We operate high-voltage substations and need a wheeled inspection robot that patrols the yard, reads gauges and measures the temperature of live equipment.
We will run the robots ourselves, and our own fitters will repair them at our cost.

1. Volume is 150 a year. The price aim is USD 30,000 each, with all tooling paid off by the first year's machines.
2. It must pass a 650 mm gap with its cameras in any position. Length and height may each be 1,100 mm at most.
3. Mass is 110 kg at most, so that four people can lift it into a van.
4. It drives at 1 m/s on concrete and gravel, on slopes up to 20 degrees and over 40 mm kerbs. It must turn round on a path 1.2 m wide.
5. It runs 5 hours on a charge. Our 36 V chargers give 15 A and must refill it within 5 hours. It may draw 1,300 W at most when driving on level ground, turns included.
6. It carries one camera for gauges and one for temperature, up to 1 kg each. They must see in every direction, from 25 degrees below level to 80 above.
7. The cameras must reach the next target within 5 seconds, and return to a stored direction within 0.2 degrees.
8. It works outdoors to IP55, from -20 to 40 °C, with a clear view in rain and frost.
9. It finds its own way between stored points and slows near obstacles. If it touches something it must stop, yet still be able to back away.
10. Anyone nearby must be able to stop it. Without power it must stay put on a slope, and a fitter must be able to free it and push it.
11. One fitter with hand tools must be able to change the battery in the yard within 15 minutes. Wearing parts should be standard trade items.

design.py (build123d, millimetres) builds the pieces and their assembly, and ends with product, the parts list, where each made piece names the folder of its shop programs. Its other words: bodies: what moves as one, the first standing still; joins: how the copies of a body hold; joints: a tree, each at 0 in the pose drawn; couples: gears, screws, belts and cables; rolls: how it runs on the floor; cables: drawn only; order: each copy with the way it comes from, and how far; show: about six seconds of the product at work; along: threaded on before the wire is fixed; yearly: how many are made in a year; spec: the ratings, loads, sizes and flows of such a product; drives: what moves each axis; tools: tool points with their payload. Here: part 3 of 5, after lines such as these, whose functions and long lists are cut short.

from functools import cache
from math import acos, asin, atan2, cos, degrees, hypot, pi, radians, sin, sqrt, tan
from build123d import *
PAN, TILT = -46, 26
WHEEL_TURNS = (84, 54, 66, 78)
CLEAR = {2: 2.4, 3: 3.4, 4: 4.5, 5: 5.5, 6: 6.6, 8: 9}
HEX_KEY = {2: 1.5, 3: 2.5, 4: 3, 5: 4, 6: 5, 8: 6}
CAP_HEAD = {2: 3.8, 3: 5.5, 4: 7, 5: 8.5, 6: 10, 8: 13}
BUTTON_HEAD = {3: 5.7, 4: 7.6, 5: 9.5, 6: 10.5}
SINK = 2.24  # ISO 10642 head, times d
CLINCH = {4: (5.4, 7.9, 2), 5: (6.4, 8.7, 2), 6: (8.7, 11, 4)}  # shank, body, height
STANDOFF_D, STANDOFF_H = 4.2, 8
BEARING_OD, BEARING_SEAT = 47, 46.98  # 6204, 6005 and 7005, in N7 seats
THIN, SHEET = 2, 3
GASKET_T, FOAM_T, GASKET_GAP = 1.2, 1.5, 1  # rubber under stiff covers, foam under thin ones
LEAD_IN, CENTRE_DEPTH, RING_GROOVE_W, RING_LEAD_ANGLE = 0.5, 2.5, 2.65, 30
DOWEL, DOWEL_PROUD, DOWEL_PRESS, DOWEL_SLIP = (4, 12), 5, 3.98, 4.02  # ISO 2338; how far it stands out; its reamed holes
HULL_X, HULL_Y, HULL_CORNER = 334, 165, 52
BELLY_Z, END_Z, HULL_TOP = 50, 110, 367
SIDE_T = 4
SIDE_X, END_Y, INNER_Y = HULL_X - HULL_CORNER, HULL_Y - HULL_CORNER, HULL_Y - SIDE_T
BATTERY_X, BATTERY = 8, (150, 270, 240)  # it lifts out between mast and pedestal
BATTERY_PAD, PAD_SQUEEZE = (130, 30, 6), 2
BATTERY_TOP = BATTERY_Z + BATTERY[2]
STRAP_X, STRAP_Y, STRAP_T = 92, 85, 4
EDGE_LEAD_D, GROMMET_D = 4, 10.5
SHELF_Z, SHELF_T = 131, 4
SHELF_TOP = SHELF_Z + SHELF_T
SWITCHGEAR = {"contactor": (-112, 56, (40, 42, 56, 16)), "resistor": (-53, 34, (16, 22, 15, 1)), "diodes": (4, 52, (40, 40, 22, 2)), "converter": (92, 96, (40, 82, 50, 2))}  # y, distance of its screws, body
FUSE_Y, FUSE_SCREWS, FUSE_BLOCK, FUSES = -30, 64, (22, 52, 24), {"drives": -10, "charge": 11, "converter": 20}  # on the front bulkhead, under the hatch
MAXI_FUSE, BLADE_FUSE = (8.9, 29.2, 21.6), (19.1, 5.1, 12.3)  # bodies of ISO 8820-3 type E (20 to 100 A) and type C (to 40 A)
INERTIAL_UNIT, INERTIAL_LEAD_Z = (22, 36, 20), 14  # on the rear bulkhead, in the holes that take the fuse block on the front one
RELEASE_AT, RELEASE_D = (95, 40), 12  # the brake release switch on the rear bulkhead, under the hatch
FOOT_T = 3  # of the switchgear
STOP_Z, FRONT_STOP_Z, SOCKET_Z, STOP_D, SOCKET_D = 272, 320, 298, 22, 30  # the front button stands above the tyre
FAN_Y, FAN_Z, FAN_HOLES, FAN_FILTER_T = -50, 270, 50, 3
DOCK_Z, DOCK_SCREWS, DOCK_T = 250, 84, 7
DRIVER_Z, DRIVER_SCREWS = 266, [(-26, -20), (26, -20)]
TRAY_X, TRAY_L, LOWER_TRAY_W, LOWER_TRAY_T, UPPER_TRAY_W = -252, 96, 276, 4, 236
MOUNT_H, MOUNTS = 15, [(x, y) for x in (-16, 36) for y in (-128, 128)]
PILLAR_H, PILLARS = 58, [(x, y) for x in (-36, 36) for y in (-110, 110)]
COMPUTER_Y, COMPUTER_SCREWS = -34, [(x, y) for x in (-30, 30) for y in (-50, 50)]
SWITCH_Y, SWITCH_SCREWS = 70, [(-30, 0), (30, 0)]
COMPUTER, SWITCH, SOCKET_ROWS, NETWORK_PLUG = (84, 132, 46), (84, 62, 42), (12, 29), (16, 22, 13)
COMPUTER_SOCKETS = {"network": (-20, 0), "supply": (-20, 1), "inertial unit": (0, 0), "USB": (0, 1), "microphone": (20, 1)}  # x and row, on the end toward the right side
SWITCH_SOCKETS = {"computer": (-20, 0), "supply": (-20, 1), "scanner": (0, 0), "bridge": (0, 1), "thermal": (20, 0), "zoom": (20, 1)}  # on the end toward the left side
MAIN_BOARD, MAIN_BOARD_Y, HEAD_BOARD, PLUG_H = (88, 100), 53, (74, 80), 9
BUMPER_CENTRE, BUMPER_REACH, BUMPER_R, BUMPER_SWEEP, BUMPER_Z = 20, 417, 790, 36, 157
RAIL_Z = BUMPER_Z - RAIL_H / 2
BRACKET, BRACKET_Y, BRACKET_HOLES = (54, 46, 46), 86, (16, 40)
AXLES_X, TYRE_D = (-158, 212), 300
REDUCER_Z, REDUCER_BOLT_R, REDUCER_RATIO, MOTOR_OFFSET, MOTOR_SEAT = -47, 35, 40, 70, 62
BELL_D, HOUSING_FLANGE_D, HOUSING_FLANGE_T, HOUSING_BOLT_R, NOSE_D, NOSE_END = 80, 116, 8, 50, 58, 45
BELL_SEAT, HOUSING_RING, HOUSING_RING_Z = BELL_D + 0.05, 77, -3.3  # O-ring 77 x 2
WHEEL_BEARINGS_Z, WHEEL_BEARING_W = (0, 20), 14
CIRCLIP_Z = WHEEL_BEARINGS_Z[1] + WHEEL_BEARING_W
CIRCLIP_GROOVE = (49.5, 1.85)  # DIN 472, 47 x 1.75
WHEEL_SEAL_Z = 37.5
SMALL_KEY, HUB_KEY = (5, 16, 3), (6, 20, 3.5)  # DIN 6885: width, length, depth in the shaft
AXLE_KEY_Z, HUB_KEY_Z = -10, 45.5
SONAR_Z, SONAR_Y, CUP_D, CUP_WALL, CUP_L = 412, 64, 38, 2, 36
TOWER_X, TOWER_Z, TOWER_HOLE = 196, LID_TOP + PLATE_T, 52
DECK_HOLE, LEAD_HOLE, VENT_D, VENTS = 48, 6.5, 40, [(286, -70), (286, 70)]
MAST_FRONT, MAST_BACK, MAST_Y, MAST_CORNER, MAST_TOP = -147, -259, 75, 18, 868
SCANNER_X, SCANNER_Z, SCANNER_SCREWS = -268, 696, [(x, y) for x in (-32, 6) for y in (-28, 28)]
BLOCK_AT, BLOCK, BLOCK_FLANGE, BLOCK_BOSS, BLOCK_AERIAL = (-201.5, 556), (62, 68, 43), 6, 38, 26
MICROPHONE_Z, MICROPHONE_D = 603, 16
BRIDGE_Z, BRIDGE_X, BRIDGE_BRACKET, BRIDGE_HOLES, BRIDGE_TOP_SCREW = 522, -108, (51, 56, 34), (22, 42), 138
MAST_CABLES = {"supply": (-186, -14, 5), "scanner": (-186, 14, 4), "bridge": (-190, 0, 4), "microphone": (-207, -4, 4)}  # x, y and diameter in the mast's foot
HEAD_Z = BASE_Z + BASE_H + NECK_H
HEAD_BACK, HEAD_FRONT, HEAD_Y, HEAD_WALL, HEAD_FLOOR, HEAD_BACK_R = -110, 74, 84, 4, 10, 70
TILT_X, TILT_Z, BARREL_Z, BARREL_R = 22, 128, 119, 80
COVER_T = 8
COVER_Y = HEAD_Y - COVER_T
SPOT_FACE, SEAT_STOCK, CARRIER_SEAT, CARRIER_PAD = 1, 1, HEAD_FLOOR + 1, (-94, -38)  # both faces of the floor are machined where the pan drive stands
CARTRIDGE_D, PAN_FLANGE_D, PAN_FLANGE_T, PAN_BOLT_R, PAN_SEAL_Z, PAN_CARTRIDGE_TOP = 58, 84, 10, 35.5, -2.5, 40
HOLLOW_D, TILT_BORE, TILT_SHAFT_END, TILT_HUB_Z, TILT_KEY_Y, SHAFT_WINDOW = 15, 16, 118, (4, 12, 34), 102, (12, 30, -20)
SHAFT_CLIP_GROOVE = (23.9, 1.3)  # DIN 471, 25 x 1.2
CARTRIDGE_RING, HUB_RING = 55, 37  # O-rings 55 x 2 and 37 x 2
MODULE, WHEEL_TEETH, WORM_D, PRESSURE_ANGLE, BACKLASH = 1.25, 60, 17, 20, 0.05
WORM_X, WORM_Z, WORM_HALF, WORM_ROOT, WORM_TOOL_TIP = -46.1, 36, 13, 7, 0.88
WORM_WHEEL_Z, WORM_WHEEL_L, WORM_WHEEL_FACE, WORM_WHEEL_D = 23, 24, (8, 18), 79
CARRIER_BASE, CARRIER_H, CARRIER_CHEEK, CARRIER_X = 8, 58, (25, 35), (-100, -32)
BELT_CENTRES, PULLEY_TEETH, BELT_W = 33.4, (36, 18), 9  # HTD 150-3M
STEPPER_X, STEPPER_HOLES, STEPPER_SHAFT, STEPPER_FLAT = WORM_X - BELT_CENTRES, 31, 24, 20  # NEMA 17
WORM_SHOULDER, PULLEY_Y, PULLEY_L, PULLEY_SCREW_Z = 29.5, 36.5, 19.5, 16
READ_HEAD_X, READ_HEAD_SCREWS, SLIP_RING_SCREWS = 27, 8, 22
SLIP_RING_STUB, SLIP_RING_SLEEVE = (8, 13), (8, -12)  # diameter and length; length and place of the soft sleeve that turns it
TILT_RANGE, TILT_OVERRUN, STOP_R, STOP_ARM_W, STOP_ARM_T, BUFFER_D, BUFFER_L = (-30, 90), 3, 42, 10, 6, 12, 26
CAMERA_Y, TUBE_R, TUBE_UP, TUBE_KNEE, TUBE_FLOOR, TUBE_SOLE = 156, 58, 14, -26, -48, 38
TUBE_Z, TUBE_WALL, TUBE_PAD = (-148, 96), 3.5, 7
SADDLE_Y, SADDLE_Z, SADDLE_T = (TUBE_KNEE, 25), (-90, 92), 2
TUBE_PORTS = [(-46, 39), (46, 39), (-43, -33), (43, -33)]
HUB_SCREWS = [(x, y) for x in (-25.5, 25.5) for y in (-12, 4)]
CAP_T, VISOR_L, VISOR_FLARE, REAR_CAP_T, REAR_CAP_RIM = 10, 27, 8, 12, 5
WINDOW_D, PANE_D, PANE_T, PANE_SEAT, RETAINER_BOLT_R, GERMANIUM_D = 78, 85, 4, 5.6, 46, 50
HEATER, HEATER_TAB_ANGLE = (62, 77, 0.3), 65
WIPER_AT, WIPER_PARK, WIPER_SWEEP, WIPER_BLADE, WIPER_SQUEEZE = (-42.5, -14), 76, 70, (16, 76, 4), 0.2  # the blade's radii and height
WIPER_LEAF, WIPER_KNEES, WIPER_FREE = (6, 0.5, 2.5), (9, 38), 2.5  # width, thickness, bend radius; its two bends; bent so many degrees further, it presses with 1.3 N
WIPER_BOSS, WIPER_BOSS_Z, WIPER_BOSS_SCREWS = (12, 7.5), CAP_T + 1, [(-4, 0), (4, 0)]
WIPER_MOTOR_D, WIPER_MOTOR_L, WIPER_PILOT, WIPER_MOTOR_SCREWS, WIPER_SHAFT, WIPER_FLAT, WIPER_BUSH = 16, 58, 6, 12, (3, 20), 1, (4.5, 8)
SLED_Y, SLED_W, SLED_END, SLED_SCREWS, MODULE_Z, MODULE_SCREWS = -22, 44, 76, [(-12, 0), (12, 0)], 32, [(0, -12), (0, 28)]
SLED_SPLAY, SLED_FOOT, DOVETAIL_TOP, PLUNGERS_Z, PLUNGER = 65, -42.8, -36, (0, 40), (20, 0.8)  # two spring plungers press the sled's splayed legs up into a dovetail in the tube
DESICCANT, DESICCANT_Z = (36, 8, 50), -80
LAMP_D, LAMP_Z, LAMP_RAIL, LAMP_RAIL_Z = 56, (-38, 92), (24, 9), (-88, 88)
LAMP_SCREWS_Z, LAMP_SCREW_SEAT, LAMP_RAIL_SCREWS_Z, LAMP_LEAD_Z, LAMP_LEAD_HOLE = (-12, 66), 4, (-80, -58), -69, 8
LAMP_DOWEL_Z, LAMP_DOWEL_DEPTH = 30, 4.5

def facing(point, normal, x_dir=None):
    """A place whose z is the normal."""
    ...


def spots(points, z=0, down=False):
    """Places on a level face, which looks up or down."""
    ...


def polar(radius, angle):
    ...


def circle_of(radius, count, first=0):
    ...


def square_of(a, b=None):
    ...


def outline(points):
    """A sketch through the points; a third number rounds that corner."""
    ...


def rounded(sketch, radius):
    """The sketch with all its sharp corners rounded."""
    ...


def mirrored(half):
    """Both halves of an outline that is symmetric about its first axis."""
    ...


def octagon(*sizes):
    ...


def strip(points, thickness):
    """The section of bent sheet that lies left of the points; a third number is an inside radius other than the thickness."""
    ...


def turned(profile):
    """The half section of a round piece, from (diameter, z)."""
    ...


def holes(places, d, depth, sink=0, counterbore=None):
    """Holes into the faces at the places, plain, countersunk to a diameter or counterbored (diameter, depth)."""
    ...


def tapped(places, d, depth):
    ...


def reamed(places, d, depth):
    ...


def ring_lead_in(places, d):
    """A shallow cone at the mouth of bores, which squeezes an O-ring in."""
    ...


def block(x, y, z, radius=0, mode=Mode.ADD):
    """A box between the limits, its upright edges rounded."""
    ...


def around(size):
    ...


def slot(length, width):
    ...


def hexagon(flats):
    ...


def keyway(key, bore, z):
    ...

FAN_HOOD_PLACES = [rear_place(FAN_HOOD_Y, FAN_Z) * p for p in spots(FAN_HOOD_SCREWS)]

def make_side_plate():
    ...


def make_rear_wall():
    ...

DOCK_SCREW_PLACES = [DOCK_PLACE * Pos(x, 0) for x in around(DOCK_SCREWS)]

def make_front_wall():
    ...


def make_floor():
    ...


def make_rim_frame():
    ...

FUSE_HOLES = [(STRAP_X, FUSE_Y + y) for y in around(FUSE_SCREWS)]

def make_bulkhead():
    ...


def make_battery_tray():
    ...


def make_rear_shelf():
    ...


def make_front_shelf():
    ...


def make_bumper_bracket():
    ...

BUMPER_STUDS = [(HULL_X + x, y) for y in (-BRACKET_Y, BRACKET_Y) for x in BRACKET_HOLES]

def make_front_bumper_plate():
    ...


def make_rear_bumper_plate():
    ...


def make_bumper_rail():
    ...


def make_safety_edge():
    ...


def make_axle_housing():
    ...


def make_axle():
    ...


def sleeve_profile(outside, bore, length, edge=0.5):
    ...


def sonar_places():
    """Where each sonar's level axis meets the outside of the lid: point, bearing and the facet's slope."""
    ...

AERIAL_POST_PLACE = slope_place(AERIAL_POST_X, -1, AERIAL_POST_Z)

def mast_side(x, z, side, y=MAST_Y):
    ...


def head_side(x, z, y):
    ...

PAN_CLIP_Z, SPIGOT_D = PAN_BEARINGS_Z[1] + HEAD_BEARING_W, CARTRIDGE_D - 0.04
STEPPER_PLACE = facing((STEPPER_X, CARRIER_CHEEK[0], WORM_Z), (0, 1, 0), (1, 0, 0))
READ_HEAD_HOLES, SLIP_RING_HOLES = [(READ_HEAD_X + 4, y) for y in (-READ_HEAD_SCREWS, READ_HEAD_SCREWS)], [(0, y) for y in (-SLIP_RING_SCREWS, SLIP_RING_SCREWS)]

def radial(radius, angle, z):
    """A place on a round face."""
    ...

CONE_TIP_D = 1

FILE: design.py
# ================================================================ cameras
def tube_section(grow=0):
    """Round above, with upright sides, two bevels and a flat sole."""
    r, bevel = TUBE_R + grow, atan2(TUBE_KNEE - TUBE_FLOOR, TUBE_R - TUBE_SOLE)
    knee, sole = (r, TUBE_KNEE - grow * tan((pi / 2 - bevel) / 2)), (TUBE_SOLE + grow * tan(bevel / 2), TUBE_FLOOR - grow)
    with BuildSketch() as sketch:
        with BuildLine():
            FilletPolyline((-r, TUBE_UP), (-knee[0], knee[1]), (-sole[0], sole[1]), sole, knee, (r, TUBE_UP), radius=7 + grow)
            ThreePointArc((r, TUBE_UP), (0, TUBE_UP + r), (-r, TUBE_UP))
        make_face()
    return sketch.sketch


def sled_leg(side, y):
    """A point on the outer face of a leg of the sled, and of the dovetail that it bears on."""
    return side * (SLED_W / 2 + (SLED_Y - y) / tan(radians(SLED_SPLAY))), y


def tube_profile():
    """The extrusion: pads for the hub and the lamp, four screw ports, and the dovetail of the sled."""
    with BuildSketch() as sketch:
        add(tube_section())
        with BuildSketch(mode=Mode.PRIVATE) as room:
            add(tube_section(-TUBE_WALL))
            Rectangle(2 * (TUBE_R - TUBE_PAD), 2 * (TUBE_UP + TUBE_R - TUBE_PAD), mode=Mode.INTERSECT)
            with Locations(*TUBE_PORTS):
                Circle(4.2, mode=Mode.SUBTRACT)
            for side in (-1, 1):
                add(outline([sled_leg(side, TUBE_FLOOR), (side * TUBE_R, TUBE_FLOOR), (side * TUBE_R, DOVETAIL_TOP), sled_leg(side, DOVETAIL_TOP)]), mode=Mode.SUBTRACT)
        add(rounded(room.sketch, 1), mode=Mode.SUBTRACT)
    return sketch.sketch


TUBE_TOP = TUBE_UP + TUBE_R


def hub_place(side):
    """The hub's frame in a tube whose side (1 or -1, along x) looks at the head."""
    return facing((side * (CAMERA_Y - HEAD_Y), 0, 0), (-side, 0, 0), (0, 0, side))


def camera_tube(side):
    with BuildPart() as tube:
        extrude(Plane.XY.offset(TUBE_Z[0]) * tube_profile(), TUBE_Z[1] - TUBE_Z[0], dir=(0, 0, 1))
        wall = hub_place(side) * Pos(0, 0, TILT_HUB_Z[1] + SADDLE_T)
        holes([wall * Rot(180, 0, 0)], 40, TUBE_PAD)
        ring_lead_in([wall * Rot(180, 0, 0)], 40)
        holes([wall * p for p in spots(HUB_SCREWS, down=True)], 5, TUBE_PAD)
        tapped(spots(TUBE_PORTS, TUBE_Z[1]) + spots(TUBE_PORTS, TUBE_Z[0], True), 3, 12)
    return tube.part


def make_zoom_tube():
    with BuildPart() as tube:
        add(camera_tube(1))
        holes([facing((0, TUBE_TOP, z), (0, 1, 0)) for z in LAMP_RAIL_SCREWS_Z], 4, TUBE_PAD)
        holes([facing((0, TUBE_TOP, LAMP_LEAD_Z), (0, 1, 0))], LAMP_LEAD_HOLE, TUBE_PAD)
        reamed([facing((0, TUBE_TOP, LAMP_DOWEL_Z), (0, 1, 0))], DOWEL_SLIP, LAMP_DOWEL_DEPTH)
    return tube.part


def make_thermal_tube():
    return camera_tube(-1)


def make_saddle():
    """The flat plate between hub and tube; the same piece, turned over, serves the other side."""
    with BuildPart() as saddle:
        block(SADDLE_Z, SADDLE_Y, (0, SADDLE_T), 3)
        holes([Pos(0, 0, SADDLE_T)], HUB_RING + 5, SADDLE_T)  # the O-ring passes free
        holes(spots(HUB_SCREWS, SADDLE_T), CLEAR[5], SADDLE_T)
    return saddle.part


def make_tube_gasket():
    with BuildPart() as gasket:
        extrude(tube_profile(), GASKET_T, dir=(0, 0, 1))
        holes(spots(TUBE_PORTS, GASKET_T), CLEAR[3], GASKET_T)
    return gasket.part


RETAINER_SCREWS = [(x, TUBE_UP + y) for x, y in circle_of(RETAINER_BOLT_R, 4)]
CAST_WINDOW_D = WINDOW_D - 3
WIPER_MOTOR_AT = Pos(*WIPER_AT) * Rot(0, 0, degrees(atan2(WIPER_AT[1] - TUBE_UP, WIPER_AT[0])))  # behind the cap; its x points away from the window
WIPER_MOTOR_HOLES = [(0, y) for y in around(WIPER_MOTOR_SCREWS)]


def visor_cut():
    """All that lies before the visor's edge."""
    far = CAP_T + VISOR_L
    with BuildPart() as cut:
        extrude(Plane.YZ * outline([(-120, CAP_T), (TUBE_KNEE - 8, CAP_T), (TUBE_UP + 5, far - 8, 40), (80, far), (120, far), (120, 2 * far), (-120, 2 * far)]), 120, both=True)
    return cut.part


@cache
def cap_casting(stock=0):
    """The front plate with its flared visor, which is longest on top; the stock lies on its back."""
    far = CAP_T + VISOR_L
    with BuildPart() as cap:
        loft([Plane.XY.offset(z) * tube_section(1.5 + VISOR_FLARE * z / far) for z in (-stock, far)], ruled=True)
        with BuildPart(mode=Mode.SUBTRACT) as inside:
            loft([Plane.XY.offset(z) * tube_section(grow) for z, grow in ((CAP_T, -0.5), (far, VISOR_FLARE - 1))], ruled=True)
            fillet(inside.faces().sort_by(Axis.Z)[0].edges(), 1)
        add(visor_cut(), mode=Mode.SUBTRACT)
        holes([Pos(0, TUBE_UP, CAP_T)], CAST_WINDOW_D, CAP_T + stock)
    return cap.part


def make_thermal_cap():
    with BuildPart() as cap:
        add(cap_casting())
        holes(spots([(0, TUBE_UP)], down=True), WINDOW_D, CAP_T, counterbore=(PANE_D + 0.4, PANE_SEAT))
        holes(spots(TUBE_PORTS, CAP_T), CLEAR[3], CAP_T, counterbore=(6, 3.5))
        tapped(spots(RETAINER_SCREWS, down=True), 3, 5.5)
    return cap.part


def make_zoom_cap():
    with BuildPart() as cap:
        add(make_thermal_cap())
        holes(spots([WIPER_AT], CAP_T), WIPER_BUSH[0], CAP_T)
        holes([WIPER_MOTOR_AT * p for p in spots(WIPER_MOTOR_HOLES, down=True)], CLEAR[4], 2.5)  # room for the heads of the motor's screws
    return cap.part


def make_rear_cap():
    with BuildPart() as cap:
        extrude(tube_section(REAR_CAP_RIM), REAR_CAP_T, dir=(0, 0, -1))
        fillet(cap.faces().sort_by(Axis.Z)[0].edges(), 4)
        holes(spots(TUBE_PORTS, -REAR_CAP_T, True), CLEAR[3], REAR_CAP_T, counterbore=(6, 5.5))
        tapped(spots(SLED_SCREWS), 4, 7.5)
    return cap.part


def make_retainer():  # its ear carries the wiper motor in the zoom camera
    ear = Pos(0, -TUBE_UP) * WIPER_MOTOR_AT
    with BuildPart() as ring:
        with BuildSketch():
            Circle(RETAINER_BOLT_R + 1)
            with PolarLocations(RETAINER_BOLT_R, 4):
                Circle(4.5)
            with Locations(ear):
                SlotOverall(WIPER_MOTOR_SCREWS + 7.5, 12, rotation=90)
            Circle(WINDOW_D / 2, mode=Mode.SUBTRACT)
        extrude(amount=THIN)
        holes(spots(circle_of(RETAINER_BOLT_R, 4), THIN), CLEAR[3], THIN)
        holes([ear * Pos(0, 0, THIN)], WIPER_PILOT + 0.1, THIN)
        holes([ear * p for p in spots(WIPER_MOTOR_HOLES, THIN)], CLEAR[2], THIN)
    return ring.part


GERMANIUM_T = 3
BEZEL_PROFILE = [(GERMANIUM_D + 4.1, 0), (PANE_D, 0), (PANE_D, PANE_T), (WINDOW_D - 0.3, PANE_T), (WINDOW_D - 0.3, CAP_T - 0.5), (WINDOW_D - 1.3, CAP_T), (GERMANIUM_D + 3, CAP_T),
                 (GERMANIUM_D, CAP_T - 1.5), (GERMANIUM_D, CAP_T - 2), (GERMANIUM_D + 4.1, CAP_T - 2)]


def make_bezel():
    with BuildPart() as bezel:
        revolve(turned(BEZEL_PROFILE))
    return bezel.part


PLUNGER_PLACES = [facing((0, SLED_Y, z), (0, 1, 0)) for z in PLUNGERS_Z]


def make_sled():
    back = TUBE_Z[0] - GASKET_GAP
    with BuildPart() as sled:
        section = strip([sled_leg(side, y) for side, y in ((1, SLED_FOOT), (1, SLED_Y), (-1, SLED_Y), (-1, SLED_FOOT))], THIN)
        extrude(Plane.XY.offset(back + 12) * section, SLED_END - back - 12)
        extrude(Plane.YZ * strip([(SLED_Y - THIN, back + 12), (SLED_Y - THIN, back), (8, back)], THIN), SLED_W / 2 - 4, both=True)
        holes(spots(SLED_SCREWS, back + THIN), CLEAR[4], THIN)
        holes([facing((x, SLED_Y, MODULE_Z + z), (0, 1, 0)) for x, z in MODULE_SCREWS], CLEAR[4], THIN)
        holes(PLUNGER_PLACES, CLINCH[6][0], THIN)
    return sled.part


def make_lamp_rail():
    w, h = LAMP_RAIL
    with BuildPart() as rail:
        block(around(w), (0, h), LAMP_RAIL_Z)
        holes([facing((0, h, z), (0, 1, 0)) for z in LAMP_RAIL_SCREWS_Z], CLEAR[4], h, sink=4 * SINK)
        holes([facing((0, 0, z), (0, -1, 0)) for z in LAMP_SCREWS_Z], CLEAR[4], h, counterbore=(8, LAMP_SCREW_SEAT))
        holes([facing((0, h, LAMP_LEAD_Z), (0, 1, 0))], LAMP_LEAD_HOLE, h)
        holes([facing((0, h, LAMP_DOWEL_Z), (0, 1, 0))], DOWEL_SLIP, h)
    return rail.part


WIPER_ARM_Z, BLADE_BACK = WIPER_BOSS_Z + WIPER_BOSS[1], CAP_T - WIPER_SQUEEZE + WIPER_BLADE[2]
WIPER_BOSS_PROFILE, WIPER_LOCK_Z = sleeve_profile(WIPER_BOSS[0], WIPER_SHAFT[0] + 0.02, WIPER_BOSS[1], 0.3), 3.5


def make_wiper_boss():
    with BuildPart() as boss:
        revolve(turned(WIPER_BOSS_PROFILE))
        holes(spots(WIPER_BOSS_SCREWS, WIPER_BOSS[1]), 2, WIPER_BOSS[1])
        holes([radial(WIPER_BOSS[0] / 2, -90, WIPER_LOCK_Z)], 3, WIPER_BOSS[0] / 2)
    return boss.part


def make_wiper_arm():
    """A leaf spring, which presses the blade at its middle."""
    width, thick, radius = WIPER_LEAF
    root, tip = -WIPER_BOSS[0] / 2 - 1, sum(WIPER_BLADE[:2]) - WIPER_KNEES[1]
    with BuildPart() as arm:
        extrude(Plane.XZ * strip([(root, WIPER_ARM_Z), (WIPER_KNEES[0], WIPER_ARM_Z, radius), (WIPER_KNEES[1], BLADE_BACK, radius), (tip, BLADE_BACK)], thick), width / 2, both=True)
        fillet(arm.edges().filter_by(Axis.Z).filter_by(lambda e: not root + 1 < e.center().X < tip - 1), 2)
        holes(spots(WIPER_BOSS_SCREWS, WIPER_ARM_Z + thick), CLEAR[2], thick)
    return arm.part


# ================================================================ standard parts
def shank(d, length):
    return [(d, 0.12 * d - length), (0.76 * d, -length), (0, -length)]


def socket(flats, top, depth):
    extrude(Plane.XY.offset(top) * hexagon(flats), -depth, mode=Mode.SUBTRACT)


@cache
def make_cap_screw(d, length):
    with BuildPart() as screw:
        revolve(turned([(0, d), (0.9 * CAP_HEAD[d], d), (CAP_HEAD[d], 0.9 * d), (CAP_HEAD[d], 0), (d, 0), *shank(d, length)]))
        socket(HEX_KEY[d], d, 0.55 * d)
    return screw.part


@cache
def make_button_screw(d, length):
    with BuildPart() as screw:
        revolve(turned([(0, 0.55 * d), (0.8 * d, 0.55 * d), (0.86 * BUTTON_HEAD[d], 0.3 * d), (BUTTON_HEAD[d], 0.08 * d), (BUTTON_HEAD[d], 0), (d, 0), *shank(d, length)]))
        socket(0.62 * d, 0.55 * d, 0.35 * d)
    return screw.part


@cache
def make_flat_screw(d, length):
    with BuildPart() as screw:
        revolve(turned([(0, 0), (SINK * d, 0), (d, (1 - SINK) * d / 2), *shank(d, length)]))
        socket(0.62 * d, 0, 0.45 * d)
    return screw.part


@cache
def make_set_screw(d, length):
    with BuildPart() as screw:
        revolve(turned([(0, 0), (d, 0), *shank(d, length)]))
        socket(d / 2, 0, 0.5 * d)
    return screw.part


def make_cone_screw(d, length):
    with BuildPart() as screw:
        revolve(turned([(0, 0), (d, 0), (d, (d - CONE_TIP_D) / 2 - length), (CONE_TIP_D, -length), (0, -length)]))
        socket(d / 2, 0, 0.5 * d)
    return screw.part


@cache
def make_ring(bore, outside, height):
    with BuildPart() as ring:
        revolve(turned([(bore, 0), (outside, 0), (outside, height), (bore, height)]))
    return ring.part


@cache
def make_race(bore, outside, width):
    with BuildPart() as race:
        revolve(turned(sleeve_profile(outside, bore, width, 0.3)))
    return race.part


@cache
def make_nut(d, flats, height, collar=0):
    with BuildPart() as nut:
        extrude(hexagon(flats), height)
        if collar:
            revolve(turned([(0, height), (0.94 * flats, height), (0.8 * flats, height + collar), (0, height + collar)]))
        holes([Pos(0, 0, height + collar)], d, height + collar)
    return nut.part


@cache
def make_clinch_nut(d):
    neck, body, height = CLINCH[d]
    with BuildPart() as nut:
        revolve(turned([(d, -0.9), (neck, -0.9), (neck, 0), (body, 0), (body, height), (d, height)]))
    return nut.part


def make_stud(d, length):
    with BuildPart() as stud:
        revolve(turned([(0, 0), (d, 0), (d, length - 0.5), (d - 1, length), (0, length)]))
    return stud.part


@cache
def make_dowel():
    d, length = DOWEL
    with BuildPart() as dowel:
        revolve(turned([(0, 0), (0.8 * d, 0), (d, 0.1 * d), (d, length - 0.1 * d), (0.8 * d, length), (0, length)]))
    return dowel.part


def make_key(key):
    with BuildPart() as feather:
        extrude(Plane((0, 0, 0), (0, 0, 1), (1, 0, 0)) * slot(key[1], key[0]), key[0])
    return feather.part


def make_flanged_outer_ring():
    with BuildPart() as ring:
        revolve(turned([(12.6, 0), (22, 0), (22, 5.5), (25, 5.5), (25, 7), (12.6, 7)]))
    return ring.part


def make_circlip():
    with BuildPart() as clip:
        with BuildSketch():
            Circle(CIRCLIP_GROOVE[0] / 2)
            Circle(20.5, mode=Mode.SUBTRACT)
            Rectangle(30, 8, align=(Align.MIN, Align.CENTER), mode=Mode.SUBTRACT)
        extrude(amount=1.75)
    return clip.part


def make_shaft_circlip():
    with BuildPart() as clip:
        with BuildSketch():
            Circle(15)
            Circle(SHAFT_CLIP_GROOVE[0] / 2, mode=Mode.SUBTRACT)
            Rectangle(20, 3, align=(Align.MIN, Align.CENTER), mode=Mode.SUBTRACT)
        extrude(amount=1.2)
    return clip.part


def make_plunger():
    length, proud = PLUNGER
    with BuildPart() as plunger:
        revolve(turned([(0, 0), (6, 0), (6, 0.7 - length), (4.6, -length), (2.7, -length), (2.7, -length - proud, 0.6), (0, -length - proud)]))
        socket(2, 0, 2.5)
    return plunger.part


def make_breather():
    with BuildPart() as breather:
        extrude(hexagon(12), 3.5)
        revolve(turned([(0, 5.5), (11, 5.5, 1), (11, 0), (8, 0), *shank(8, 8)]))
    return breather.part


def make_desiccant():
    with BuildPart() as pack:
        block(around(DESICCANT[0]), (0, DESICCANT[1]), around(DESICCANT[2]), 2)
    return pack.part


def make_lip_seal(shaft, outside):
    with BuildPart() as seal:
        revolve(turned([(outside, 0), (outside, 7), (shaft + 2, 7), (shaft - 0.4, 2.5), (shaft + 2, 1), (shaft + 5, 1), (shaft + 5, 5), (outside - 4, 5), (outside - 4, 0)]))
    return seal.part


def make_o_ring(bore, cord):
    with BuildPart() as ring:
        Torus((bore + cord) / 2, cord / 2)
    return ring.part


def make_lock_nut():
    with BuildPart() as nut:
        revolve(turned([(25, 0), (33, 0), (38, 1.5), (38, 7), (25, 7)]))
        with PolarLocations(19, 4):
            Box(4, 5, 20, mode=Mode.SUBTRACT)
    return nut.part


def make_knob():
    with BuildPart() as knob:
        with BuildSketch(Plane.XY.offset(8)) as star:
            Circle(20)
            with PolarLocations(26.5, 5, 54):
                Circle(11, mode=Mode.SUBTRACT)
            fillet(star.vertices(), 3)
        extrude(amount=12)
        fillet(knob.faces().sort_by(Axis.Z)[-1].edges(), 2)
        revolve(turned([(0, 8), (18, 8), (14, 0), (5, 0), *shank(5, 12)]))
    return knob.part


def make_grommet(bore, hole, wall):
    with BuildPart() as grommet:
        revolve(turned([(bore, 2), (hole + 4.5, 2, 1), (hole + 4.5, 0), (hole, 0), (hole, -wall), (hole + 2, -wall), (hole - 0.5, -wall - 3), (bore, -wall - 3)]))
    return grommet.part


def make_bush(bore, hole, length):
    with BuildPart() as bush:
        revolve(turned([(bore, 2), (hole + 3, 2, 1), (hole + 3, 0), (hole + 0.2, 0), (hole + 0.2, 1 - length), (hole - 1, -length), (bore, -length)]))
    return bush.part


def make_deck_collar():
    """A grommet with an upstand, which keeps water on the deck out of the hull."""
    bore = DECK_HOLE - 8
    with BuildPart() as collar:
        add(make_grommet(bore, DECK_HOLE, SHEET))
        revolve(turned([(bore, 0), (bore + 5, 0), (bore + 5, 14), (bore, 14)]))
    return collar.part


def make_cable_entry():
    with BuildPart() as entry:
        revolve(turned([(0, 2), (TOWER_HOLE + 6, 2, 1), (TOWER_HOLE + 6, 0), (TOWER_HOLE + 0.2, 0), (TOWER_HOLE + 0.2, -5), (TOWER_HOLE - 1, -6), (0, -6)]))
        for x, y, d in MAST_CABLES.values():
            holes([Pos(x + TOWER_X, y, 2)], d, 8)
    return entry.part


def make_shaft_grommet():
    width, length, _ = SHAFT_WINDOW
    with BuildPart() as grommet:
        extrude(Plane((7, 0, 0), (0, 0, 1), (1, 0, 0)) * slot(length, width), 8)
        extrude(Plane((15, 0, 0), (0, 0, 1), (1, 0, 0)) * slot(length + 3, width + 3), 1.5)
        extrude(Plane((0, 0, 0), (0, 0, 1), (1, 0, 0)) * slot(length - 2, width - 2), 20, mode=Mode.SUBTRACT)
    return grommet.part


def make_vent():
    """A plug whose grille stands clear of the wet deck; its filter mat is left out."""
    with BuildPart() as vent:
        revolve(turned([(0, 12), (VENT_D + 6, 12, 2), (VENT_D + 6, 0), (VENT_D, 0), (VENT_D, -10), (VENT_D - 5, -10), (VENT_D - 5, 10), (0, 10)]))
        with BuildSketch(Plane.XY.offset(10)):
            Circle(VENT_D / 2 - 3)
            with GridLocations(5, 0, 6, 1):
                Rectangle(1.2, VENT_D, mode=Mode.SUBTRACT)
        extrude(amount=2, mode=Mode.SUBTRACT)
    return vent.part


def make_battery_pad():
    with BuildPart() as pad:
        block(around(BATTERY_PAD[0]), around(BATTERY_PAD[1]), (0, BATTERY_PAD[2]))
    return pad.part


def make_mount():
    with BuildPart() as mount:
        revolve(turned([(0, MOUNT_H), (15, MOUNT_H), (15, 0), (4, 0), *shank(4, 6)]))
        holes([Pos(0, 0, MOUNT_H)], 4, 6.5)
    return mount.part


def make_pillar():
    with BuildPart() as pillar:
        extrude(hexagon(7), PILLAR_H)
        revolve(turned([(0, 0), (4, 0), *shank(4, 6)]))
        holes([Pos(0, 0, PILLAR_H)], 4, 10)
    return pillar.part


def make_buffer():
    with BuildPart() as buffer:
        revolve(turned([(0, BUFFER_L), (BUFFER_D, BUFFER_L, 1), (BUFFER_D, 0), (6, 0), *shank(6, COVER_T)]))
    return buffer.part


# ================================================================ bought drives
MOTOR_PLACE = facing((0, MOTOR_SEAT, -MOTOR_OFFSET), (0, 1, 0), (1, 0, 0))  # in the reducer's frame
MOTOR_BOLTS = circle_of(REDUCER_BOLT_R, 4, 45)  # 60 flange: 50 spigot, M5 on a 70 circle, 14 shaft
MOTOR_FLANGE, STATOR_END, BRAKE_END, ENCODER_END = 8, 78, 112, 134


def make_reducer():
    with BuildPart() as case:
        block(around(62), around(62), (-12, 0), 5)
        revolve(turned([(0, 4), (49, 4), (50, 3.5), (50, -6), (58, -6), (58, -42), (0, -42)]))
        block(around(60), around(60), (-MOTOR_OFFSET - 30, 30 - MOTOR_OFFSET), 3)
        extrude(MOTOR_PLACE * outline([(x, y, 5) for x, y in mirrored([(31, 31), (-31, 31)])]), 30 - MOTOR_SEAT)
        revolve(turned([(0, 4), (16.1, 4), (16.1, -5), (45, -5), (45, -37), (13, -37), (13, -46), (34, -46), (34, -MOTOR_OFFSET - 14), (0, -MOTOR_OFFSET - 14)]), mode=Mode.SUBTRACT)
        holes([MOTOR_PLACE], 26.1, MOTOR_SEAT, counterbore=(50, 4))
        holes([MOTOR_PLACE * Pos(0, 0, -11.9)], 40.2, 10.2)
        holes(spots(MOTOR_BOLTS), 5, 12)
        holes([MOTOR_PLACE * p for p in spots(MOTOR_BOLTS)], 5, 12)
    return case.part


def make_reducer_output():
    with BuildPart() as output:
        revolve(turned([(0, 27), (15, 27), (15.98, 26.5), (15.98, -5.1), (44, -5.1), (44, -36.9), (12, -36.9), (12, -48), (23, -48), (23, -56.5), (11, -63.5), (0, -63.5)]))
        extrude(Plane((5, 0, 16), (0, 0, 1), (1, 0, 0)) * slot(20, SMALL_KEY[0]), SMALL_KEY[0])
    return output.part


def make_reducer_input():
    with BuildPart() as pinion:
        revolve(turned([(14, -6), (26, -6), (26, -12), (40, -12), (40, -22), (26, -22), (26, 12 - MOTOR_SEAT), (12, 6 - MOTOR_SEAT), (0, 6 - MOTOR_SEAT), (0, -31), (14, -31)]))
        keyway(SMALL_KEY, 14, (-31, -6))
    return pinion.part


def motor_section():
    return outline(circle_of(30 / cos(pi / 8), 8, 22.5))


def make_wheel_motor():
    with BuildPart() as stator:
        block(around(60), around(60), (0, MOTOR_FLANGE), 5)
        extrude(motor_section(), STATOR_END)
        revolve(turned([(0, 0), (49.96, 0), (49.96, -2.5), (49, -3), (0, -3)]))
        revolve(turned([(0, -3), (14.1, -3), (14.1, 12), (33, 12), (33, 70), (8.1, 70), (8.1, STATOR_END), (0, STATOR_END)]), mode=Mode.SUBTRACT)
        holes(spots(MOTOR_BOLTS, MOTOR_FLANGE), CLEAR[5], MOTOR_FLANGE)
    return stator.part


def make_wheel_rotor():
    with BuildPart() as rotor:
        revolve(turned([(0, -30), (13, -30), (14, -29.5), (14, 12.1), (32, 12.1), (32, 69.9), (8, 69.9), (8, 92), (44, 92), (44, 96), (8, 96), (8, 120), (30, 120), (30, 121), (0, 121)]))
        extrude(Plane((4, 0, -19), (0, 0, 1), (1, 0, 0)) * slot(20, SMALL_KEY[0]), SMALL_KEY[0])
    return rotor.part


def make_motor_brake():
    with BuildPart() as brake:
        extrude(Plane.XY.offset(STATOR_END) * motor_section(), BRAKE_END - STATOR_END)
        block((-42, -30), around(20), (82, 102), 2)  # power and brake plug
        revolve(turned([(0, STATOR_END), (9, STATOR_END), (9, 91.8), (46, 91.8), (46, 96.2), (9, 96.2), (9, BRAKE_END), (0, BRAKE_END)]), mode=Mode.SUBTRACT)
    return brake.part


def make_motor_encoder():
    with BuildPart() as cap:
        revolve(turned([(50, BRAKE_END), (56, BRAKE_END), (56, ENCODER_END, 4), (0, ENCODER_END), (0, ENCODER_END - 6), (50, ENCODER_END - 6)]))
        block((-34, -20), (4, 18), (BRAKE_END + 4, BRAKE_END + 16), 2)  # signal plug
    return cap.part


def make_driver():
    with BuildPart() as driver:
        block(around(76), around(108), (0, 34), 2)
        with Locations((0, 0, 34)), GridLocations(9, 0, 7, 1):
            Box(4, 108, 8, mode=Mode.SUBTRACT)
        for x in (-10, 14):  # motor and encoder plugs
            block((x, x + 20), (54, 62), (6, 22))
        for x in (-46, 38):  # supply and bus plugs, looped through
            block((x, x + 8), (-42, 52), (10, 26))
        holes(spots(DRIVER_SCREWS, down=True), 4, 8)
    return driver.part


def make_stepper():
    with BuildPart() as stator:
        extrude(octagon(21, 21, 4), -44)
        revolve(turned([(0, 0), (22, 0), (22, 2), (0, 2)]))
        block(around(16), (-27, -21), (-42, -33))  # plug
        revolve(turned([(0, 2), (5.1, 2), (5.1, -8), (22.4, -8), (22.4, -36), (5.1, -36), (5.1, -42), (0, -42)]), mode=Mode.SUBTRACT)
        holes(spots(square_of(STEPPER_HOLES)), 3, 4.5)
    return stator.part


def make_stepper_rotor():
    with BuildPart() as rotor:
        revolve(turned([(0, STEPPER_SHAFT), (4.4, STEPPER_SHAFT), (5, STEPPER_SHAFT - 0.3), (5, -8.1), (22, -8.1), (22, -35.9), (5, -35.9), (5, -41), (0, -41)]))
        block((2, 3), (-3, 3), (STEPPER_SHAFT - STEPPER_FLAT, STEPPER_SHAFT), mode=Mode.SUBTRACT)
    return rotor.part


def pulley_tip(teeth):
    return 3 * teeth / pi - 0.76


def make_pulley(teeth, bore, flanged):
    tip, first, last = pulley_tip(teeth), 2, 3 + BELT_W
    with BuildPart() as pulley:
        revolve(turned([(bore, 0), (12, 0), (12, first), (tip, first), (tip, last), (bore + 9, last), (bore + 9, PULLEY_L), (bore, PULLEY_L)]))
        with BuildSketch(Plane.XY.offset(first)):
            with PolarLocations(tip / 2 - 0.3, teeth):
                Circle(0.9)
        extrude(amount=last - first, mode=Mode.SUBTRACT)
        for z in (first - 1, last) * flanged:
            revolve(turned([(bore, z), (tip + 4, z), (tip + 4, z + 1), (bore, z + 1)]))
        holes([facing((bore / 2 + 4.5, 0, PULLEY_SCREW_Z), (1, 0, 0))], 3, 5.5)
    return pulley.part


def make_belt():
    big, small = (pulley_tip(teeth) / 2 for teeth in PULLEY_TEETH)
    slant = degrees(acos((big - small) / BELT_CENTRES))
    with BuildPart() as belt:
        with BuildSketch():
            for grow, mode in ((1.2, Mode.ADD), (0, Mode.SUBTRACT)):
                (ax, ay), (bx, by) = polar(big + grow, 180 - slant), polar(small + grow, 180 - slant)
                with BuildLine():
                    ThreePointArc((ax, -ay), (big + grow, 0), (ax, ay))
                    Line((ax, ay), (bx - BELT_CENTRES, by))
                    ThreePointArc((bx - BELT_CENTRES, by), (-BELT_CENTRES - small - grow, 0), (bx - BELT_CENTRES, -by))
                    Line((bx - BELT_CENTRES, -by), (ax, -ay))
                make_face(mode=mode)
        extrude(amount=BELT_W)
    return belt.part


ENCODER_RING_T = 3
READ_HEAD_H = CARRIER_H - WORM_WHEEL_Z - WORM_WHEEL_FACE[1] - ENCODER_RING_T - 0.6


def make_read_head():
    with BuildPart() as head:
        block((READ_HEAD_X - 5, READ_HEAD_X + 9), around(24), (-READ_HEAD_H, 0), 1)
        holes(spots(READ_HEAD_HOLES), 3, 8)
    return head.part


def make_slip_ring():
    with BuildPart() as case:
        revolve(turned([(14.1, 0), (52, 0), (52, 2), (25, 2), (25, 24), (23, 26), (0, 26), (0, 23), (14.1, 23)]))
        holes(spots(SLIP_RING_HOLES, 2), CLEAR[3], 2)
    return case.part


def make_slip_ring_rotor():
    d, length = SLIP_RING_STUB
    with BuildPart() as rotor:
        revolve(turned([(0, 22.9), (14, 22.9), (14, -1), (d, -1), (d, -length), (0, -length)]))
    return rotor.part


def make_wiper_motor():
    with BuildPart() as motor:
        revolve(turned([(0, THIN), (WIPER_PILOT, THIN), (WIPER_PILOT, 0), (WIPER_MOTOR_D, 0), (WIPER_MOTOR_D, -WIPER_MOTOR_L), (0, -WIPER_MOTOR_L)]))
        holes([Pos(0, 0, THIN)], WIPER_SHAFT[0] + 0.1, 12)
        holes(spots(WIPER_MOTOR_HOLES), 2, 4)
    return motor.part


def make_wiper_shaft():
    d, length = WIPER_SHAFT
    with BuildPart() as shaft:
        revolve(turned([(0, -9.9), (d, -9.9), (d, length - 0.3), (d - 0.6, length), (0, length)]))
        block(around(d), (-d, -WIPER_FLAT), (length - 7, length), mode=Mode.SUBTRACT)
    return shaft.part


def make_wiper_blade():
    inner, outer, height = WIPER_BLADE
    with BuildPart() as blade:
        extrude(Plane.YZ.offset(inner) * outline([(y, z) for z, y in mirrored([(0, 2), (-1.4, 2), (-1.4, 0.4), (-2, 0.4), (-2, 1.1), (-height, 0.25)])]), outer - inner)
    return blade.part


# ================================================================ bought electrics
def make_battery():
    length, width, height = BATTERY
    with BuildPart() as pack:
        block(around(length), around(width), (0, height), 6)
        block((15, 60), (-28, 28), (height, height + 18), 2)  # power plug
        block((-60, -40), around(32), (height, height + 14), 2)  # monitor plug
        block((-32, 4), around(36), (height, height + 10), 6)  # main switch
        block((-18, -10), around(32), (height + 10, height + 22), 3)
        for y in (-55, 30):  # lifting straps
            extrude(Plane.XZ.offset(y) * strip([(55, height), (55, height + 18), (-55, height + 18), (-55, height)], 3), 25)
    return pack.part


def switchgear(span, body):
    """A unit with a foot for two screws."""
    with BuildPart() as unit:
        block(around(body[0]), around(span + 12), (0, FOOT_T), 4)
        block(around(body[0]), around(body[1]), (0, body[2]), body[3])
        for y in around(body[1] / 2):  # terminals
            block(around(10), (y - 5, y + 5), (body[2], body[2] + 8), 2)
        holes(spots([(0, y) for y in around(span)], FOOT_T), CLEAR[4], FOOT_T)
    return unit.part


def make_contactor():
    return switchgear(*SWITCHGEAR["contactor"][1:])


def make_resistor():
    return switchgear(*SWITCHGEAR["resistor"][1:])


def make_charge_diodes():
    return switchgear(*SWITCHGEAR["diodes"][1:])

def make_fuse_holder():
    width, length, height = FUSE_BLOCK
    with BuildPart() as holder:
        block(around(width), around(FUSE_SCREWS + 12), (0, FOOT_T), 4)
        block(around(width), around(length), (0, height), 3)
        for name, y in FUSES.items():  # the blade fuses, which pull out upward
            across, along, tall = MAXI_FUSE if name == "drives" else BLADE_FUSE
            block(around(across), (y - along / 2, y + along / 2), (height, height + tall), 1)
        holes(spots([(0, y) for y in around(FUSE_SCREWS)], FOOT_T), CLEAR[4], FOOT_T)
    return holder.part


def make_inertial_unit():
    width, length, height = INERTIAL_UNIT
    with BuildPart() as sensor:
        block(around(width), around(FUSE_SCREWS + 12), (0, FOOT_T), 4)
        block(around(width), around(length), (0, height), 2)
        holes(spots([(0, y) for y in around(FUSE_SCREWS)], FOOT_T), CLEAR[4], FOOT_T)
    return sensor.part


def make_release_switch():
    with BuildPart() as switch:
        revolve(turned([(0, 4), (15, 4, 1), (15, 0), (RELEASE_D, 0), (RELEASE_D, -14), (10, -14), (10, -24), (0, -24)]))
        block(around(2), around(12), (4, 18))
    return switch.part


def make_converter():
    return switchgear(*SWITCHGEAR["converter"][1:])


def plugs(unit, sockets, side):
    """The plugs in the sockets on one end of a unit."""
    width, length, height = NETWORK_PLUG
    for x, row in sockets.values():
        block((x - width / 2, x + width / 2), (side * unit[1] / 2, side * (unit[1] / 2 + length)), [SOCKET_ROWS[row] + z for z in around(height)])


def make_computer():
    with BuildPart() as computer:
        block(around(COMPUTER[0]), around(COMPUTER[1]), (0, COMPUTER[2]), 3)
        with Locations((0, 0, COMPUTER[2])), GridLocations(8, 0, 9, 1):
            Box(4, COMPUTER[1], 16, mode=Mode.SUBTRACT)
        plugs(COMPUTER, COMPUTER_SOCKETS, -1)
        holes(spots(COMPUTER_SCREWS, down=True), 4, 8)
    return computer.part


def make_network_switch():
    with BuildPart() as switch:
        block(around(SWITCH[0]), around(SWITCH[1]), (0, SWITCH[2]), 2)
        plugs(SWITCH, SWITCH_SOCKETS, 1)
        holes(spots(SWITCH_SCREWS, down=True), 4, 8)
    return switch.part


def make_fan():
    with BuildPart() as fan:
        block(around(60), around(60), (0, 15), 4)
        revolve(turned([(26, 0), (57, 0), (57, 15), (26, 15)]), mode=Mode.SUBTRACT)
        with Locations((0, 0, 7.5)), PolarLocations(21, 7):
            Box(17, 11, 1.2, rotation=(35, 0, 0))
        holes(spots(square_of(FAN_HOLES), 15), 4, 15)
    return fan.part


def make_fan_filter():  # its mat is left out
    with BuildPart() as frame:
        with BuildSketch():
            RectangleRounded(60, 60, 4)
            Circle(28, mode=Mode.SUBTRACT)
            with GridLocations(7, 0, 7, 1):
                Rectangle(1.5, 58)
        extrude(amount=FAN_FILTER_T)
        holes(spots(square_of(FAN_HOLES), FAN_FILTER_T), CLEAR[4], FAN_FILTER_T)
    return frame.part


def make_stop_button():
    with BuildPart() as button:
        revolve(turned([(0, 30), (40, 27, 4), (40, 18), (22, 16), (22, 10), (29, 10), (29, 0), (STOP_D, 0), (STOP_D, -16), (20, -16), (20, -42), (0, -42)]))
    return button.part


def make_socket():
    with BuildPart() as charge_socket:
        revolve(turned([(0, 5), (43, 5, 1.5), (43, 0), (SOCKET_D, 0), (SOCKET_D, -16), (24, -16), (24, -28), (0, -28)]))
    return charge_socket.part


def make_socket_cap():
    with BuildPart() as cap:
        revolve(turned([(0, 10), (36, 10, 2), (36, 5), (0, 5)]))
        block((14, 25), around(8), (5, 9), 2)  # its hinge
    return cap.part


def make_heater():
    bore, outside, thick = HEATER
    with BuildPart() as heater:
        revolve(turned([(bore, 0), (outside, 0), (outside, -thick), (bore, -thick)]))
        with PolarLocations((bore + outside) / 4, 1, HEATER_TAB_ANGLE):  # thermostat and thermal fuse
            Box(5, 9, 3, align=(Align.CENTER, Align.CENTER, Align.MAX))
    return heater.part


def make_dock_contacts():
    with BuildPart() as pad:
        block(around(100), around(44), (0, DOCK_T), 4)
        for x in (-32, 6):
            block((x, x + 26), around(34), (DOCK_T, DOCK_T + 4), 3)
        holes(spots([(x, 0) for x in around(DOCK_SCREWS)], DOCK_T), CLEAR[4], DOCK_T)
    return pad.part


def make_status_lamp():
    with BuildPart() as lamp:
        revolve(turned([(0, 3.5), (10, 3), (16, 1.5), (16, 0), (12, 0), (12, -12), (0, -12)]))
    return lamp.part


def make_lid_sonar():
    with BuildPart() as sonar:
        revolve(turned([(0, 15), (26, 15), (26, 16), (CUP_D - 2 * CUP_WALL - 0.2, 16), (CUP_D - 2 * CUP_WALL - 0.2, 0), (10, 0), (10, -5), (0, -5)]))
    return sonar.part


def make_wing_sonar():
    with BuildPart() as sonar:
        revolve(turned([(0, 2), (18, 2), (18, 3), (30, 3, 1.5), (30, 0), (23.8, 0), (23.8, -20), (0, -20)]))
    return sonar.part


def make_scanner():
    with BuildPart() as scanner:
        extrude(octagon(51, 52.5, 14, 4), 94)
        revolve(turned([(0, 94), (70, 94), (82, 138), (90, 138), (90, 162, 8), (0, 162)]))
        for y in (-24, 6):  # supply and network plugs
            block((51, 65), (y, y + 18), (14, 32))
        holes(spots(SCANNER_SCREWS, down=True), 5, 9)
    return scanner.part


def make_microphone():
    with BuildPart() as microphone:
        revolve(turned([(0, 30), (44, 26, 5), (44, 17), (36, 17), (36, 0), (MICROPHONE_D, 0), (MICROPHONE_D, -12), (0, -12)]))
    return microphone.part


BRIDGE_UNIT_SCREWS = [(MAST_FRONT + BRIDGE_HOLES[1] - BRIDGE_X, y) for y in (-12, 12)]
BRIDGE_UNIT_PLACES = [*spots(BRIDGE_UNIT_SCREWS, down=True), facing((MAST_FRONT - BRIDGE_X, 0, BRIDGE_TOP_SCREW), (-1, 0, 0))]


def make_wireless_bridge():
    with BuildPart() as bridge:
        block((-26, 19), around(52), (0, 150), 10)
        block((-30, 21), around(58), (0, 20), 10)
        block((MAST_FRONT - BRIDGE_X, 24), around(60), (126, 150), 10)
        holes(BRIDGE_UNIT_PLACES, 4, 9)
    return bridge.part


def make_aerial():
    coils, pitch, radius = ((40, 70), (124, 154)), 6, 2.8
    with BuildPart() as aerial:
        extrude(hexagon(19), 7)
        revolve(turned([(0, -10), (10, -10), (10, 0), (17, 0), (17, 14), (12, 16), (5, 38), (2.4, 38), (2.4, 202), (5, 202), (5, 210, 2), (0, 210)]))
        for low, high in coils:  # loading coils
            holes([Pos(0, 0, high)], 3, high - low)
            helix = Edge.make_helix(pitch, high - low, radius, (0, 0, low))
            add(Solid.sweep(Face(Wire.make_circle(0.9, Plane(helix @ 0, z_dir=helix % 0))), helix, is_frenet=True))
            for z in (low, high):
                block((-1.5, radius + 1.3), around(3), (z - 1.3, z + 1.3), 1)
    return aerial.part


def camera_module(size, lens):
    """A camera block that stands on its sled, its lens on the window's axis."""
    with BuildPart() as module:
        block(around(size[0]), (SLED_Y, SLED_Y + size[1]), (-22, 40), 3)
        with Locations((0, TUBE_UP, 40)):
            Cylinder(lens / 2, 20, align=(Align.CENTER, Align.CENTER, Align.MIN))
        block(around(44), (-8, 16), (-30, -22))  # plugs
        holes([facing((x, SLED_Y, z), (0, -1, 0)) for x, z in MODULE_SCREWS], 4, 8)
    return module.part


def make_zoom_camera():
    return camera_module((52, 62), 52)


def make_thermal_camera():
    return camera_module((60, 64), 48)


def make_pane():
    with BuildPart() as pane:
        revolve(turned([(0, 0), (PANE_D, 0), (PANE_D, PANE_T), (WINDOW_D - 0.3, PANE_T), (WINDOW_D - 0.3, CAP_T), (0, CAP_T)]))
    return pane.part


def make_germanium():
    with BuildPart() as window:
        revolve(turned([(0, 0), (GERMANIUM_D + 4, 0), (GERMANIUM_D + 4, GERMANIUM_T), (0, GERMANIUM_T)]))
    return window.part


LAMP_FOOT = LAMP_D / 2 + 1


def make_lamp():
    back, front = LAMP_Z
    with BuildPart() as lamp:
        revolve(turned([(0, back - 14), (11, back - 14), (14, back - 6), (14, back), (LAMP_D, back, 3), (LAMP_D, front, 1.5), (LAMP_D - 8, front), (LAMP_D - 8, front - 3), (0, front - 3)]))
        extrude(Plane.XY.offset(back - 6) * hexagon(15), 6)  # cable gland
        for z in (back + 12, front - 14):  # seams of the end cap and the bezel
            revolve(turned([(LAMP_D - 1, z), (LAMP_D, z), (LAMP_D, z + 0.8), (LAMP_D - 1, z + 0.8)]), mode=Mode.SUBTRACT)
        with BuildSketch(Plane.XY.offset(back + 22)):  # cooling flutes
            with PolarLocations(LAMP_D / 2, 38, -45, 277):
                Rectangle(3, 1.6)
        extrude(amount=front - back - 46, mode=Mode.SUBTRACT)
        with Locations((0, 0, front - 3)), PolarLocations(14, 6):  # the lenses of its six diodes
            Cylinder(6, 3)
        block(around(18), (-LAMP_FOOT, -20), (back + 14, front - 14))
        holes([facing((0, -LAMP_FOOT, z), (0, -1, 0)) for z in LAMP_SCREWS_Z], 4, 9)
    return lamp.part


# ================================================================ where everything stands
FLIP = Rot(180, 0, 0)
ENDS = [Rot(0, 0, 180), Location()]  # rear, front
BAY = [Pos(BATTERY_X, 0) * end for end in ENDS]
DRIVES = [facing((x, side * HULL_Y, TYRE_D / 2), (0, side, 0), (-side, 0, 0)) for side in (-1, 1) for x in AXLES_X]
WHEELS = [drive * Rot(0, 0, turn) for drive, turn in zip(DRIVES, WHEEL_TURNS)]
REDUCERS = [drive * Pos(0, 0, REDUCER_Z) for drive in DRIVES]
MOTORS = [reducer * MOTOR_PLACE * Rot(0, 0, 90) for reducer in REDUCERS]
DRIVERS = [drive * Pos(0, DRIVER_Z - TYRE_D / 2, -SIDE_T) * Rot(0, 180, 0) for drive in DRIVES]
INERTIAL_PLACE, FUSE_PLACE = (end * Pos(STRAP_X, FUSE_Y, BATTERY_TOP) for end in BAY)
RELEASE_PLACE = BAY[0] * Pos(*RELEASE_AT, BATTERY_TOP)
LOWER_TRAY = Pos(TRAY_X, 0, SHELF_TOP + MOUNT_H)
UPPER_TRAY = LOWER_TRAY * Pos(0, 0, LOWER_TRAY_T + PILLAR_H)
MAIN_BOARDS = [UPPER_TRAY * Pos(0, y, STANDOFF_H) for y in (-MAIN_BOARD_Y, MAIN_BOARD_Y)]
RAILS = [end * Pos(way * BUMPER_CENTRE + BUMPER_REACH - BUMPER_R, 0, RAIL_Z) for end, way in zip(ENDS, (-1, 1))]
CUPS = [[end * Pos(point) * Rot(0, 0, bearing) * Pos(-THIN / sin(radians(slope)), 0, 0) for point, bearing, slope in sonar_places()] for end in ENDS]
AERIAL_POST = ENDS[0] * Pos(AERIAL_POST_PLACE.position)
BLOCKS = [mast_side(*BLOCK_AT, side) for side in (-1, 1)]
PEDESTAL_AT = Pos(TOWER_X, 0, TOWER_Z)
NECK = Pos(TOWER_X, 0, HEAD_Z)
HEAD = NECK * Rot(0, 0, PAN)
SIDE_COVER = HEAD * Location(Plane.XZ.offset(-COVER_Y))
CARRIERS = [HEAD * Pos(0, 0, CARRIER_SEAT), SIDE_COVER * Pos(TILT_X, TILT_Z)]  # pan, tilt
WHEEL_ANGLES = (-PAN, TILT + 90)  # of each worm wheel in its carrier
WORM_WHEELS = [carrier * Rot(0, 0, angle) for carrier, angle in zip(CARRIERS, WHEEL_ANGLES)]
WORM_AXES = [carrier * facing((WORM_X, 0, WORM_Z), (0, 1, 0), (1, 0, 0)) for carrier in CARRIERS]
WORMS = [axis * Rot(0, 0, WHEEL_TEETH * angle) for axis, angle in zip(WORM_AXES, WHEEL_ANGLES)]
STEPPERS = [carrier * STEPPER_PLACE for carrier in CARRIERS]
ROTORS = [stepper * Rot(0, 0, -90) for stepper in STEPPERS]
MOTOR_PULLEY = Pos(0, 0, PULLEY_Y - CARRIER_CHEEK[0] + BELT_W + 5) * FLIP  # its hub lies toward the motor
SLIP_RING_AT = CARRIERS[0] * Pos(0, 0, CARRIER_H + SHEET)
TILT_SHAFT = WORM_WHEELS[1] * Pos(0, 0, COVER_Y)
TILT_SIDES = [HEAD * head_side(TILT_X, TILT_Z, y) for y in (-HEAD_Y, HEAD_Y)]
CRADLE = HEAD * Pos(TILT_X, 0, TILT_Z) * Rot(0, -TILT, 0)
TUBES = [CRADLE * facing((0, y, 0), (1, 0, 0), (0, 1, 0)) for y in (-CAMERA_Y, CAMERA_Y)]  # zoom, thermal
HUBS = [tube * hub_place(side) for tube, side in zip(TUBES, (1, -1))]
CAPS = [tube * Pos(0, 0, TUBE_Z[1] + GASKET_GAP) for tube in TUBES]
REAR_CAPS = [tube * Pos(0, 0, TUBE_Z[0] - GASKET_GAP) for tube in TUBES]
WINDOWS = [cap * Pos(0, TUBE_UP) for cap in CAPS]
WIPER = CAPS[0] * Pos(*WIPER_AT) * Rot(0, 0, WIPER_PARK)
WIPER_MOTOR_FACE = CAPS[0] * WIPER_MOTOR_AT * Pos(0, 0, -THIN)
LAMP_RAIL_AT = TUBES[0] * Pos(0, TUBE_TOP)
LAMP = LAMP_RAIL_AT * Pos(0, LAMP_RAIL[1] + LAMP_FOOT)
SQUEEZE, FOAM_SQUEEZE, DOWEL_SUNK = (GASKET_T - GASKET_GAP) / 2, (FOAM_T - GASKET_GAP) / 2, DOWEL[1] - DOWEL_PROUD


def each(frames, places, piece):
    """A copy of the piece at every place in every frame."""
    return [frame * place * piece for frame in frames for place in places]


def at(z):
    return [Pos(0, 0, z)]


HERE = at(0)

if __name__ == "__main__":
    assembly = Compound(children=[
        # hull
        Location() * make_floor(),  # Floor-1
        *each([Pos(0, y) for y in (-INNER_Y, HULL_Y)], [Location(Plane.XZ)], make_side_plate()),  # Side plate
        Location() * make_rear_wall(),  # Rear wall-1
        Location() * make_front_wall(),  # Front wall-1
        *each(BAY, HERE, make_bulkhead()),  # Bulkhead
        Pos(BATTERY_X, 0, BELLY_Z + SHEET) * make_battery_tray(),  # Battery tray-1
        Pos(0, 0, SHELF_Z) * make_rear_shelf(),  # Rear shelf-1
        Pos(0, 0, SHELF_Z) * make_front_shelf(),  # Front shelf-1
        Pos(0, 0, HULL_TOP) * make_rim_frame(),  # Rim frame-1
        *each(ENDS, spots([(HULL_X, -BRACKET_Y), (HULL_X, BRACKET_Y)], BUMPER_Z), make_bumper_bracket()),  # Bumper bracket
        *each(DRIVES, spots(circle_of(HOUSING_BOLT_R, 4, 45), -SIDE_T, True), make_clinch_nut(6)),  # Housing nut
        *each(BAY, spots([(STRAP_X, -STRAP_Y), (STRAP_X, STRAP_Y)], BATTERY_TOP - SHEET, True), make_clinch_nut(5)),  # Strap nut
        *each(BAY[1:], spots(FUSE_HOLES, BATTERY_TOP - SHEET, True), make_clinch_nut(4)),  # Fuse nut
        *each(BAY[:1], spots(FUSE_HOLES, BATTERY_TOP - SHEET, True), make_clinch_nut(4)),  # Inertial unit nut
        *each(FAN_HOOD_PLACES + DOCK_SCREW_PLACES, spots([(0, 0)], -SHEET, True), make_clinch_nut(4)),  # Wall nut
        # bumpers
        ENDS[0] * Pos(0, 0, BUMPER_Z) * make_rear_bumper_plate(),  # Rear bumper plate-1
        Pos(0, 0, BUMPER_Z) * make_front_bumper_plate(),  # Front bumper plate-1
        *each(RAILS, HERE, make_bumper_rail()),  # Bumper rail
        *each(RAILS, HERE, make_safety_edge()),  # Safety edge
        *each(ENDS, [facing((HULL_X, 0, RAIL_Z), (1, 0, 0))], make_grommet(EDGE_LEAD_D, GROMMET_D, SHEET)),  # Grommet
        *each(ENDS, spots(BUMPER_STUDS, BUMPER_Z + SHEET, True), make_stud(5, 15)),  # Bumper stud
        *each(ENDS, spots(BUMPER_STUDS, BUMPER_Z - SHEET, True), make_nut(5, 8, 4.7, 1.5)),  # Bumper nut
        # wheel drives
        *each(DRIVES, HERE, make_axle_housing()),  # Axle housing
        *each(DRIVES, at(HOUSING_RING_Z + RING_GROOVE_W / 2), make_o_ring(HOUSING_RING, 2)),  # Housing seal
        *each(DRIVES, spots(circle_of(HOUSING_BOLT_R, 4, 45), HOUSING_FLANGE_T), make_cap_screw(6, 16)),  # Housing screw
        *each(DRIVES, [Pos(0, 0, z) for z in WHEEL_BEARINGS_Z], make_race(28.7, BEARING_OD, WHEEL_BEARING_W)),  # Wheel bearing outer ring
        *each(DRIVES, [Pos(0, 0, z) for z in WHEEL_BEARINGS_Z], make_race(20, 28.6, WHEEL_BEARING_W)),  # Wheel bearing inner ring
        *each([*[drive * Pos(0, 0, CIRCLIP_Z) for drive in DRIVES], HEAD * Pos(0, 0, PAN_CLIP_Z)], HERE, make_circlip()),  # Circlip
        *each([*[drive * Pos(0, 0, WHEEL_SEAL_Z) for drive in DRIVES], HEAD * Pos(0, 0, PAN_SEAL_Z) * FLIP], HERE, make_lip_seal(30, BEARING_OD)),  # Lip seal
        *each(WHEELS, HERE, make_axle()),  # Axle
        *each(WHEELS, [Pos(8 - SMALL_KEY[2], 0, AXLE_KEY_Z)], make_key(SMALL_KEY)),  # Coupling key
